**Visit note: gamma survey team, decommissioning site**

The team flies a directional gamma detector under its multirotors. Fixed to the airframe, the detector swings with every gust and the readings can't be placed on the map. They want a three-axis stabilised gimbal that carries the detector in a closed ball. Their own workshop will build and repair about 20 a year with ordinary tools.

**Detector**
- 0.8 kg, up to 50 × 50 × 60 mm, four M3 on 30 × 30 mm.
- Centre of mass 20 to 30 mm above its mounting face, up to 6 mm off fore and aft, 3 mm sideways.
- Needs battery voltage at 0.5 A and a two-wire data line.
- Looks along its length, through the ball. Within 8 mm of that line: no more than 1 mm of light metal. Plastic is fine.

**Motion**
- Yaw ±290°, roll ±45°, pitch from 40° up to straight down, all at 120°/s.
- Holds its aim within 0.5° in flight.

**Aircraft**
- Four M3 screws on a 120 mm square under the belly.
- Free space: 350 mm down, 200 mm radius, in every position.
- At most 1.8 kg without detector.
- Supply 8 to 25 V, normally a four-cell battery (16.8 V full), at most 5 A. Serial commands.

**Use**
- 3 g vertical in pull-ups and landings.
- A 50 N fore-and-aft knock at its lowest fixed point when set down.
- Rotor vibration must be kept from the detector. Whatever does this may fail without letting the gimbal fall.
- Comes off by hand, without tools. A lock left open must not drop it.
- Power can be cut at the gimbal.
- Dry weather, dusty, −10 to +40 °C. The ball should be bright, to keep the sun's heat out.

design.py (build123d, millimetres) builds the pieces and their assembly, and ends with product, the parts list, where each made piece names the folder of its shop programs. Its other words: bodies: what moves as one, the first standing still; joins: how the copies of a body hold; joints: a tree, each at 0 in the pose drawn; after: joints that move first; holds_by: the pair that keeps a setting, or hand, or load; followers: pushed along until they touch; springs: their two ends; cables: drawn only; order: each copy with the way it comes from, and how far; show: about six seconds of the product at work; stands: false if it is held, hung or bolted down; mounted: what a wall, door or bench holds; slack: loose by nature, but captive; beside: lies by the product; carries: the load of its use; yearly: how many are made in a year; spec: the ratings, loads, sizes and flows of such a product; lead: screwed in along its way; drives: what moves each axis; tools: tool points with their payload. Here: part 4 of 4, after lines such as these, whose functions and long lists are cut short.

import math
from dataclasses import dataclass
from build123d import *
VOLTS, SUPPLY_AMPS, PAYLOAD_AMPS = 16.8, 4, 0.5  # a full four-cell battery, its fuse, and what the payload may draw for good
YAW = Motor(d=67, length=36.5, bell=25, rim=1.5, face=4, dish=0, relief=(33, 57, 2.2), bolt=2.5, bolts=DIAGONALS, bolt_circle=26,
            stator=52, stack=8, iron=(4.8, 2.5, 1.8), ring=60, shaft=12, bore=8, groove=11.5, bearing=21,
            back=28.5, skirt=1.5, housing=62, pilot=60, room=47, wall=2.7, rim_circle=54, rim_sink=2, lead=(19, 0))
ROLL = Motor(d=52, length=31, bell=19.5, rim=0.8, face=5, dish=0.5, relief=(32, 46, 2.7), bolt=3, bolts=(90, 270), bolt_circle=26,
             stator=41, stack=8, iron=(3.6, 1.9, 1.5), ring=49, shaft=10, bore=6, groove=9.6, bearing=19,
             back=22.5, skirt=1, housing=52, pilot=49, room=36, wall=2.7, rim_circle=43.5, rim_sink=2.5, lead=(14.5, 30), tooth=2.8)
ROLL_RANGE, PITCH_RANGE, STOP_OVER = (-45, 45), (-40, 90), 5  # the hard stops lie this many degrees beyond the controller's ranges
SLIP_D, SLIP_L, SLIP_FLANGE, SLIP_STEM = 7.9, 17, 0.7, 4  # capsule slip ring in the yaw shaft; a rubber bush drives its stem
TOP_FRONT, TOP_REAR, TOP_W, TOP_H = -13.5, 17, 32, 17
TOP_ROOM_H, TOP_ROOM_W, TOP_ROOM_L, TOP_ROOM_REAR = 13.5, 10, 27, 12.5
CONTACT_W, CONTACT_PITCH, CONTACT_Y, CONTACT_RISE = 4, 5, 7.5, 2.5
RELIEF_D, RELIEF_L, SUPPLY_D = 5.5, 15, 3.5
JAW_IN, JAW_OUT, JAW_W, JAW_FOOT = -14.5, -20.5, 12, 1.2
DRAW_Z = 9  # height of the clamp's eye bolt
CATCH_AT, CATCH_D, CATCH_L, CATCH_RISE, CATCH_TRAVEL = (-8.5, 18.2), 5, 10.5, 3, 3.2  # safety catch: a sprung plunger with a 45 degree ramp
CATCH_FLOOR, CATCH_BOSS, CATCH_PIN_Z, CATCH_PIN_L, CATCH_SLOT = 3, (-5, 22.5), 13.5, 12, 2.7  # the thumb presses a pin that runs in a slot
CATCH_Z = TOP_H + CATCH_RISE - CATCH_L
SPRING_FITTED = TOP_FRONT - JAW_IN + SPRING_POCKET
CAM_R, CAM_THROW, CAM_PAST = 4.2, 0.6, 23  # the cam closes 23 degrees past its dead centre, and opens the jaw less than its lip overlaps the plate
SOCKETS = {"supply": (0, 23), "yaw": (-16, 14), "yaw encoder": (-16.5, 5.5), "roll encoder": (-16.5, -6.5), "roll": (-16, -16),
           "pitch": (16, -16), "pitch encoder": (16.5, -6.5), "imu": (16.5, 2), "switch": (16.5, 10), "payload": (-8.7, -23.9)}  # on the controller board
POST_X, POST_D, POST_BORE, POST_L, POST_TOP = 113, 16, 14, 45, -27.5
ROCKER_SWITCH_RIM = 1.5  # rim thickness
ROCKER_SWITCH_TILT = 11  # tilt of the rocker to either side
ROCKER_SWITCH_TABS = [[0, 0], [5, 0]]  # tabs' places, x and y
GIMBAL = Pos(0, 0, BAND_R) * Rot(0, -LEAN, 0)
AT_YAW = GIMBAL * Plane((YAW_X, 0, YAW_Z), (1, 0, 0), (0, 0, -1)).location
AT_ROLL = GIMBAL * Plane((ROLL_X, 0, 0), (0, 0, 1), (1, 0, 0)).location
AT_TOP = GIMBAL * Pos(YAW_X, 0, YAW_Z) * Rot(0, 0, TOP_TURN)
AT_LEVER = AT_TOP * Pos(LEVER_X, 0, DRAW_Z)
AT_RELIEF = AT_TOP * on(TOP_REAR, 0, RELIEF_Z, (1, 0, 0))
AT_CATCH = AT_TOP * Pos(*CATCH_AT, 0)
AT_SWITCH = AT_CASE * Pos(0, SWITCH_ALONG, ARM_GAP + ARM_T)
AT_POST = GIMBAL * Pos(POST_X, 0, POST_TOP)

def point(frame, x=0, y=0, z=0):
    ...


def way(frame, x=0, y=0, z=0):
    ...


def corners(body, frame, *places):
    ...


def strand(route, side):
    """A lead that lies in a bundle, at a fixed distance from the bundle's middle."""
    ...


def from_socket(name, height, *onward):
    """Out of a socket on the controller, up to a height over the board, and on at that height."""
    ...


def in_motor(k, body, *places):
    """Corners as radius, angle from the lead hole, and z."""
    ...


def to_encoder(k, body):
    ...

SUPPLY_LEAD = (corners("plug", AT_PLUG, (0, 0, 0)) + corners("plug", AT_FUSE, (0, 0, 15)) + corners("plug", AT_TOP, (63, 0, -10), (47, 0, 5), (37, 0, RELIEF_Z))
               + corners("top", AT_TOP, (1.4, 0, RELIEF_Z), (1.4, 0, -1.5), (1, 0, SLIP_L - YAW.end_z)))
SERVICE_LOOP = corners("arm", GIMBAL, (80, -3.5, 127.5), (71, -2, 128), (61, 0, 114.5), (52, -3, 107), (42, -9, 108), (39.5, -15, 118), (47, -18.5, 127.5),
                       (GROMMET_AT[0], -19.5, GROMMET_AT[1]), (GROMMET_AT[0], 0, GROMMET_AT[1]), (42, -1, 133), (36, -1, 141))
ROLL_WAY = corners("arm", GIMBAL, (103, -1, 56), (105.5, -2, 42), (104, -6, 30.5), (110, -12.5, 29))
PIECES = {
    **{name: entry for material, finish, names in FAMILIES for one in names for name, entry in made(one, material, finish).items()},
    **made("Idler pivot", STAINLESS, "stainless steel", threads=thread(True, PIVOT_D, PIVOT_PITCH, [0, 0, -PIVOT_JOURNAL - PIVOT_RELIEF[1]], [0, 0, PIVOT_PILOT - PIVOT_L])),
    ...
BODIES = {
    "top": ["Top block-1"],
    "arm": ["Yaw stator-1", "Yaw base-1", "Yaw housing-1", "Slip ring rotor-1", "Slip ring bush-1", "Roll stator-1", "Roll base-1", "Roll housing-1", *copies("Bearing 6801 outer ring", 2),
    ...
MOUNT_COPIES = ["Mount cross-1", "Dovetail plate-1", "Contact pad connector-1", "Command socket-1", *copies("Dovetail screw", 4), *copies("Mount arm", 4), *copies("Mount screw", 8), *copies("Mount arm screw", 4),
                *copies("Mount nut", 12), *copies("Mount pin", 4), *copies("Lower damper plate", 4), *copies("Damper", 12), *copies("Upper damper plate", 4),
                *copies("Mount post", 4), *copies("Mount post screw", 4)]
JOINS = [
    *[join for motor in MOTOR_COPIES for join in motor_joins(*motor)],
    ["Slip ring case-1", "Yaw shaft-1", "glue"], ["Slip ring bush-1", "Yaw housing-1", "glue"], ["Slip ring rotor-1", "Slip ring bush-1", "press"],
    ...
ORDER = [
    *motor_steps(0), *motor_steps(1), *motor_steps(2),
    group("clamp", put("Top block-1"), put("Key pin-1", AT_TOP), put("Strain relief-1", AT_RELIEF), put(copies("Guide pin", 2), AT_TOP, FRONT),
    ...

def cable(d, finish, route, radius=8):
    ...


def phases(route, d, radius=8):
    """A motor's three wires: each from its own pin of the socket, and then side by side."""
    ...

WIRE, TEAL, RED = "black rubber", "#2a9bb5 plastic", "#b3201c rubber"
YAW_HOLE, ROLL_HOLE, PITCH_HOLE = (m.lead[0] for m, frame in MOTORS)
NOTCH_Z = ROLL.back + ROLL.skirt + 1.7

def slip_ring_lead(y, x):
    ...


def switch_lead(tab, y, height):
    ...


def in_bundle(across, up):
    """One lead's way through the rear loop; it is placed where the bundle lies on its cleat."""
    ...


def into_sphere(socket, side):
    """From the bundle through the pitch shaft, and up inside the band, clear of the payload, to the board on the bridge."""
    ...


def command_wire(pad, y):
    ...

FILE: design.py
# Rails
#   Battery, 16.8 V (8 to 25 V), 4 A: XT30 plug, 4 A fuse, supply lead, slip ring and J1 (four ways of 1 A for each pole), then Q1 and Q2, back to back,
#     which switch the rail and block a reversed battery. The power switch on J9 carries only their gate current.
#   Payload, battery voltage, 0.5 A: resettable fuse F1 (0.75 A, 33 V), J10, payload lead through the rear loop and both shafts, JST GH socket on the IMU board.
#   3.3 V, 0.15 A: step-down converter U2 on the controller; it feeds the processor, the three encoders and the inertial sensor.
# Motors: 16.8 V on 15 ohm is 1.12 A each at stall; with the payload and the logic 3.9 A in all. Each has a DRV8316, for 4.5 to 35 V, with three half bridges of 8 A peak, and a JST PH plug of 2 A.
#   On more than 16.8 V the processor, which measures the rail, cuts the duty back to that current.
#   It also sums each winding's heat from duty and rail, and after ten seconds over half the rated torque falls back to that half.
#   yaw: U3, J2, yaw phase lead through the grommet
#   roll: U4, J3, roll phase lead through the housing's notch
#   pitch: U5, J4, pitch phase lead through the rear loop and the roll shaft
# Inputs of the processor U1
#   yaw, roll and pitch encoders (pulse width): J5, J6, J7, each with its lead beside that motor's phases; each is trimmed over its test pads before its housing goes on
#   inertial sensor (I2C): J8, through the rear loop, the roll shaft and the pitch shaft
#   command and telemetry (serial): socket under the mount's cross, wires in the duct under the pads, spring contacts, two ways of the slip ring, J1
# The payload's data pair (CAN, RS-485 or one-pair Ethernet) runs past the processor: the XT30's signal pins, two ways of the slip ring, J1, J10, payload lead.
# There are no brakes. The power switch is the stop: it cuts the battery rail to all three drivers.
# The encoder, sensor and payload leads pass the bushes with their plugs on. Motor and slip-ring wires pass with their crimped contacts, which then click into their housings.
# A lead of several cores is drawn as one cable, without the plug that sits in its socket on the board
CABLES = [
    cable(SUPPLY_D, WIRE, SUPPLY_LEAD, 40),
    *[cable(0.7, WIRE, command_wire(pad, y), 2.4) for pad, y in ((-1, 0), (0, -0.75), (1, 0.75))],
    cable(1.2, WIRE, corners("top", AT_TOP, (0, CONTACT_Y, TOP_ROOM_H - 1.5), (0, CONTACT_Y, 3.2), (-2.2, 0, 3.2), (-2.2, 0, SLIP_L - YAW.end_z))),
    cable(1.4, RED, slip_ring_lead(2.7, 3.75)),
    cable(1.4, WIRE, slip_ring_lead(1.3, -3.75)),
    *[cable(1, RED, switch_lead(tab, SOCKETS["switch"][1] + y, 7)) for tab, y in zip(ROCKER_SWITCH_TABS, (0.6, -0.6))],
    *phases(from_socket("yaw", 10.5, (-9, 25)) + strand(SERVICE_LOOP, (0, 0.7, 0)) + in_motor(0, "arm", (YAW_HOLE, -1.2, YAW.length + 3.5), (YAW_HOLE, 0, YAW.back - 5.5), (YAW_HOLE, 0, 15)), 0.8, 14),
    cable(1.2, TEAL, from_socket("yaw encoder", 8.5, (-11, 24)) + strand(SERVICE_LOOP, (0, -0.7, 0))
          + in_motor(0, "arm", (YAW_HOLE, 3.4, YAW.length + 3.5), (YAW_HOLE, 3.2, YAW.length - 1.5), (YAW_HOLE, 3.2, YAW.back + 2.5)) + to_encoder(0, "arm"), 14),
    *phases(from_socket("roll", 10.5, (-15, -29)) + strand(ROLL_WAY, (0, 0.7, 0))
            + in_motor(1, "arm", (29.5, 0, NOTCH_Z), (ROLL_HOLE, 0, NOTCH_Z), (ROLL_HOLE, 0, NOTCH_Z - 3.3), (ROLL_HOLE - 0.1, 0, 17)), 0.8),
    cable(1.2, WIRE, from_socket("roll encoder", 8.5, (-13, -29)) + strand(ROLL_WAY, (0, -0.7, 0)) + in_motor(1, "arm", (30, 2.6, NOTCH_Z), (16, 4.9, NOTCH_Z)) + to_encoder(1, "arm")),
    *phases(from_socket("pitch", 10.5, (14, -25)) + in_bundle(-0.8, 0.8)
            + in_motor(2, "fork", (PITCH_HOLE + 7, -2, 36), (PITCH_HOLE, -3.5, 36), (PITCH_HOLE, -3.5, 27), (PITCH_HOLE, -0.1, 21), (PITCH_HOLE, 0, 14)), 0.8, 30),
    cable(1.2, WIRE, from_socket("pitch encoder", 8.5, (13, -12), (13.5, -26)) + in_bundle(0.8, 0.7)
          + in_motor(2, "fork", (PITCH_HOLE + 7, 3, 36), (PITCH_HOLE, 5, 36), (PITCH_HOLE, 4.6, 25), (PITCH_HOLE, 4.6, 21)) + to_encoder(2, "fork"), 30),
    cable(1.2, WIRE, from_socket("imu", 9.5, (11.5, -8), (11.5, -25)) + in_bundle(0.7, -0.8) + into_sphere("imu", 0.8), 30),
    cable(1.4, WIRE, from_socket("payload", 9.5, (10.5, -22)) + in_bundle(-0.7, -0.75) + into_sphere("payload lead", -0.8), 30),
]

product = {
    "name": "Three-axis drone gimbal with a sensor sphere",
    "yearly": 20,
    "pieces": PIECES,
    "bodies": BODIES,
    "joins": JOINS,

    "joints": [
        {"name": "yaw", "type": "hinge", "on": "top", "moves": "arm", "at": point(AT_YAW, z=YAW.bell), "axis": way(GIMBAL, z=1), "range": [-290, 290], "after": {"lead": 180}},
        {"name": "roll", "type": "hinge", "on": "arm", "moves": "fork", "at": point(AT_ROLL, z=ROLL.bell), "axis": way(GIMBAL, x=1), "range": list(ROLL_RANGE)},
        {"name": "pitch", "type": "hinge", "on": "fork", "moves": "sphere", "at": point(GIMBAL), "axis": way(GIMBAL, y=-1), "range": list(PITCH_RANGE)},
        {"name": "lever", "type": "hinge", "on": "top", "moves": "lever", "at": point(AT_LEVER), "axis": way(GIMBAL, z=-1), "range": [0, 225], "holds_by": ["Clamp lever-1", "Clamp jaw-1"]},
        {"name": "jaw", "type": "slide", "on": "top", "moves": "jaw", "at": point(AT_TOP, JAW_IN, 0, DRAW_Z), "axis": way(AT_TOP, x=-1), "range": [-0.05, 2 * CAM_THROW]},
        {"name": "catch", "type": "slide", "on": "top", "moves": "catch", "at": point(AT_CATCH, z=CATCH_Z), "axis": way(AT_TOP, z=-1), "range": [0, CATCH_TRAVEL]},
        {"name": "switch", "type": "hinge", "on": "arm", "moves": "rocker", "at": point(AT_SWITCH, z=ROCKER_SWITCH_RIM / 2), "axis": way(AT_SWITCH, y=1),
         "range": [0, 2 * ROCKER_SWITCH_TILT], "holds_by": ["Switch rocker-1", "Power switch-1"]},
        # The limp supply lead bends anywhere
        {"name": "lead", "type": "hinge", "on": "top", "moves": "plug", "at": point(AT_RELIEF), "axis": way(AT_RELIEF, z=1), "slack": True},
    ],
    "followers": [{"joint": "jaw", "between": ["Clamp jaw-1", "Clamp lever-1"], "toward": 1}],
    "springs": [{"copy": "Clamp spring-1", "from": ["top", point(AT_TOP, TOP_FRONT, 0, DRAW_Z)], "to": ["jaw", point(AT_TOP, TOP_FRONT - SPRING_FITTED, 0, DRAW_Z)]},
                {"copy": "Catch spring-1", "from": ["top", point(AT_CATCH, z=CATCH_FLOOR)], "to": ["catch", point(AT_CATCH, z=CATCH_Z)]}],
    "drives": [  # peak: stalled on 16.8 V; rated: what the motors can hold for good, at 5, 4.2 and 3 W, which would warm the closed cans by 35 K; the controller allows half of it
        {"joint": "yaw", "by": ["Yaw rotor-1", "Yaw stator-1"], "rated": 0.14, "peak": 0.27, "speed": 120},
        {"joint": "roll", "by": ["Roll stator-1", "Roll rotor-1"], "rated": 0.08, "peak": 0.17, "speed": 120},
        {"joint": "pitch", "by": ["Pitch stator-1", "Pitch rotor-1"], "rated": 0.04, "peak": 0.1, "speed": 120},
    ],
    "tools": [{"on": "Payload carrier-1", "at": point(GIMBAL), "payload_kg": 0.8}],  # the payload's centre of mass, in the open bay, 16 to 32 above the carrier
    "carries": [{"on": ["Payload carrier-1"], "newtons": 8, "at": point(GIMBAL)}],
    "cables": CABLES,
    "order": ORDER,
    "show": [
        {"move": {"lead": 180}, "seconds": 0.6},
        {"move": {"switch": 2 * ROCKER_SWITCH_TILT}, "seconds": 0.3},
        {"move": {"pitch": 90}, "seconds": 1},
        {"move": {"yaw": -70, "roll": 25, "pitch": 45}, "seconds": 1.2},
        {"move": {"yaw": 70, "roll": -25, "pitch": -40}, "seconds": 2},
        {"move": {"yaw": 0, "roll": 0, "pitch": 0}, "seconds": 1},
    ],
    "stands": False,
    "mounted": ["Top block-1"],  # in flight it is clamped to the dovetail plate, and the mount's posts are screwed to the aircraft
    "beside": MOUNT_COPIES,
    "spec": {
        "grams": 1400,  # an estimate: 1,060 g for gimbal and mount, and 340 g for the empty sphere
        "volts": VOLTS,
        "mates": [["Mount post-1", "M3"]],
        "loads": [{"on": "Payload carrier-1", "newtons": 24, "way": [0, 0, -1], "at": point(GIMBAL)},  # the payload at 3 g
                  {"on": "Post-1", "newtons": 50, "way": [1, 0, 0], "at": point(AT_POST, z=-POST_L)}],  # a knock as it is set down
    },
}
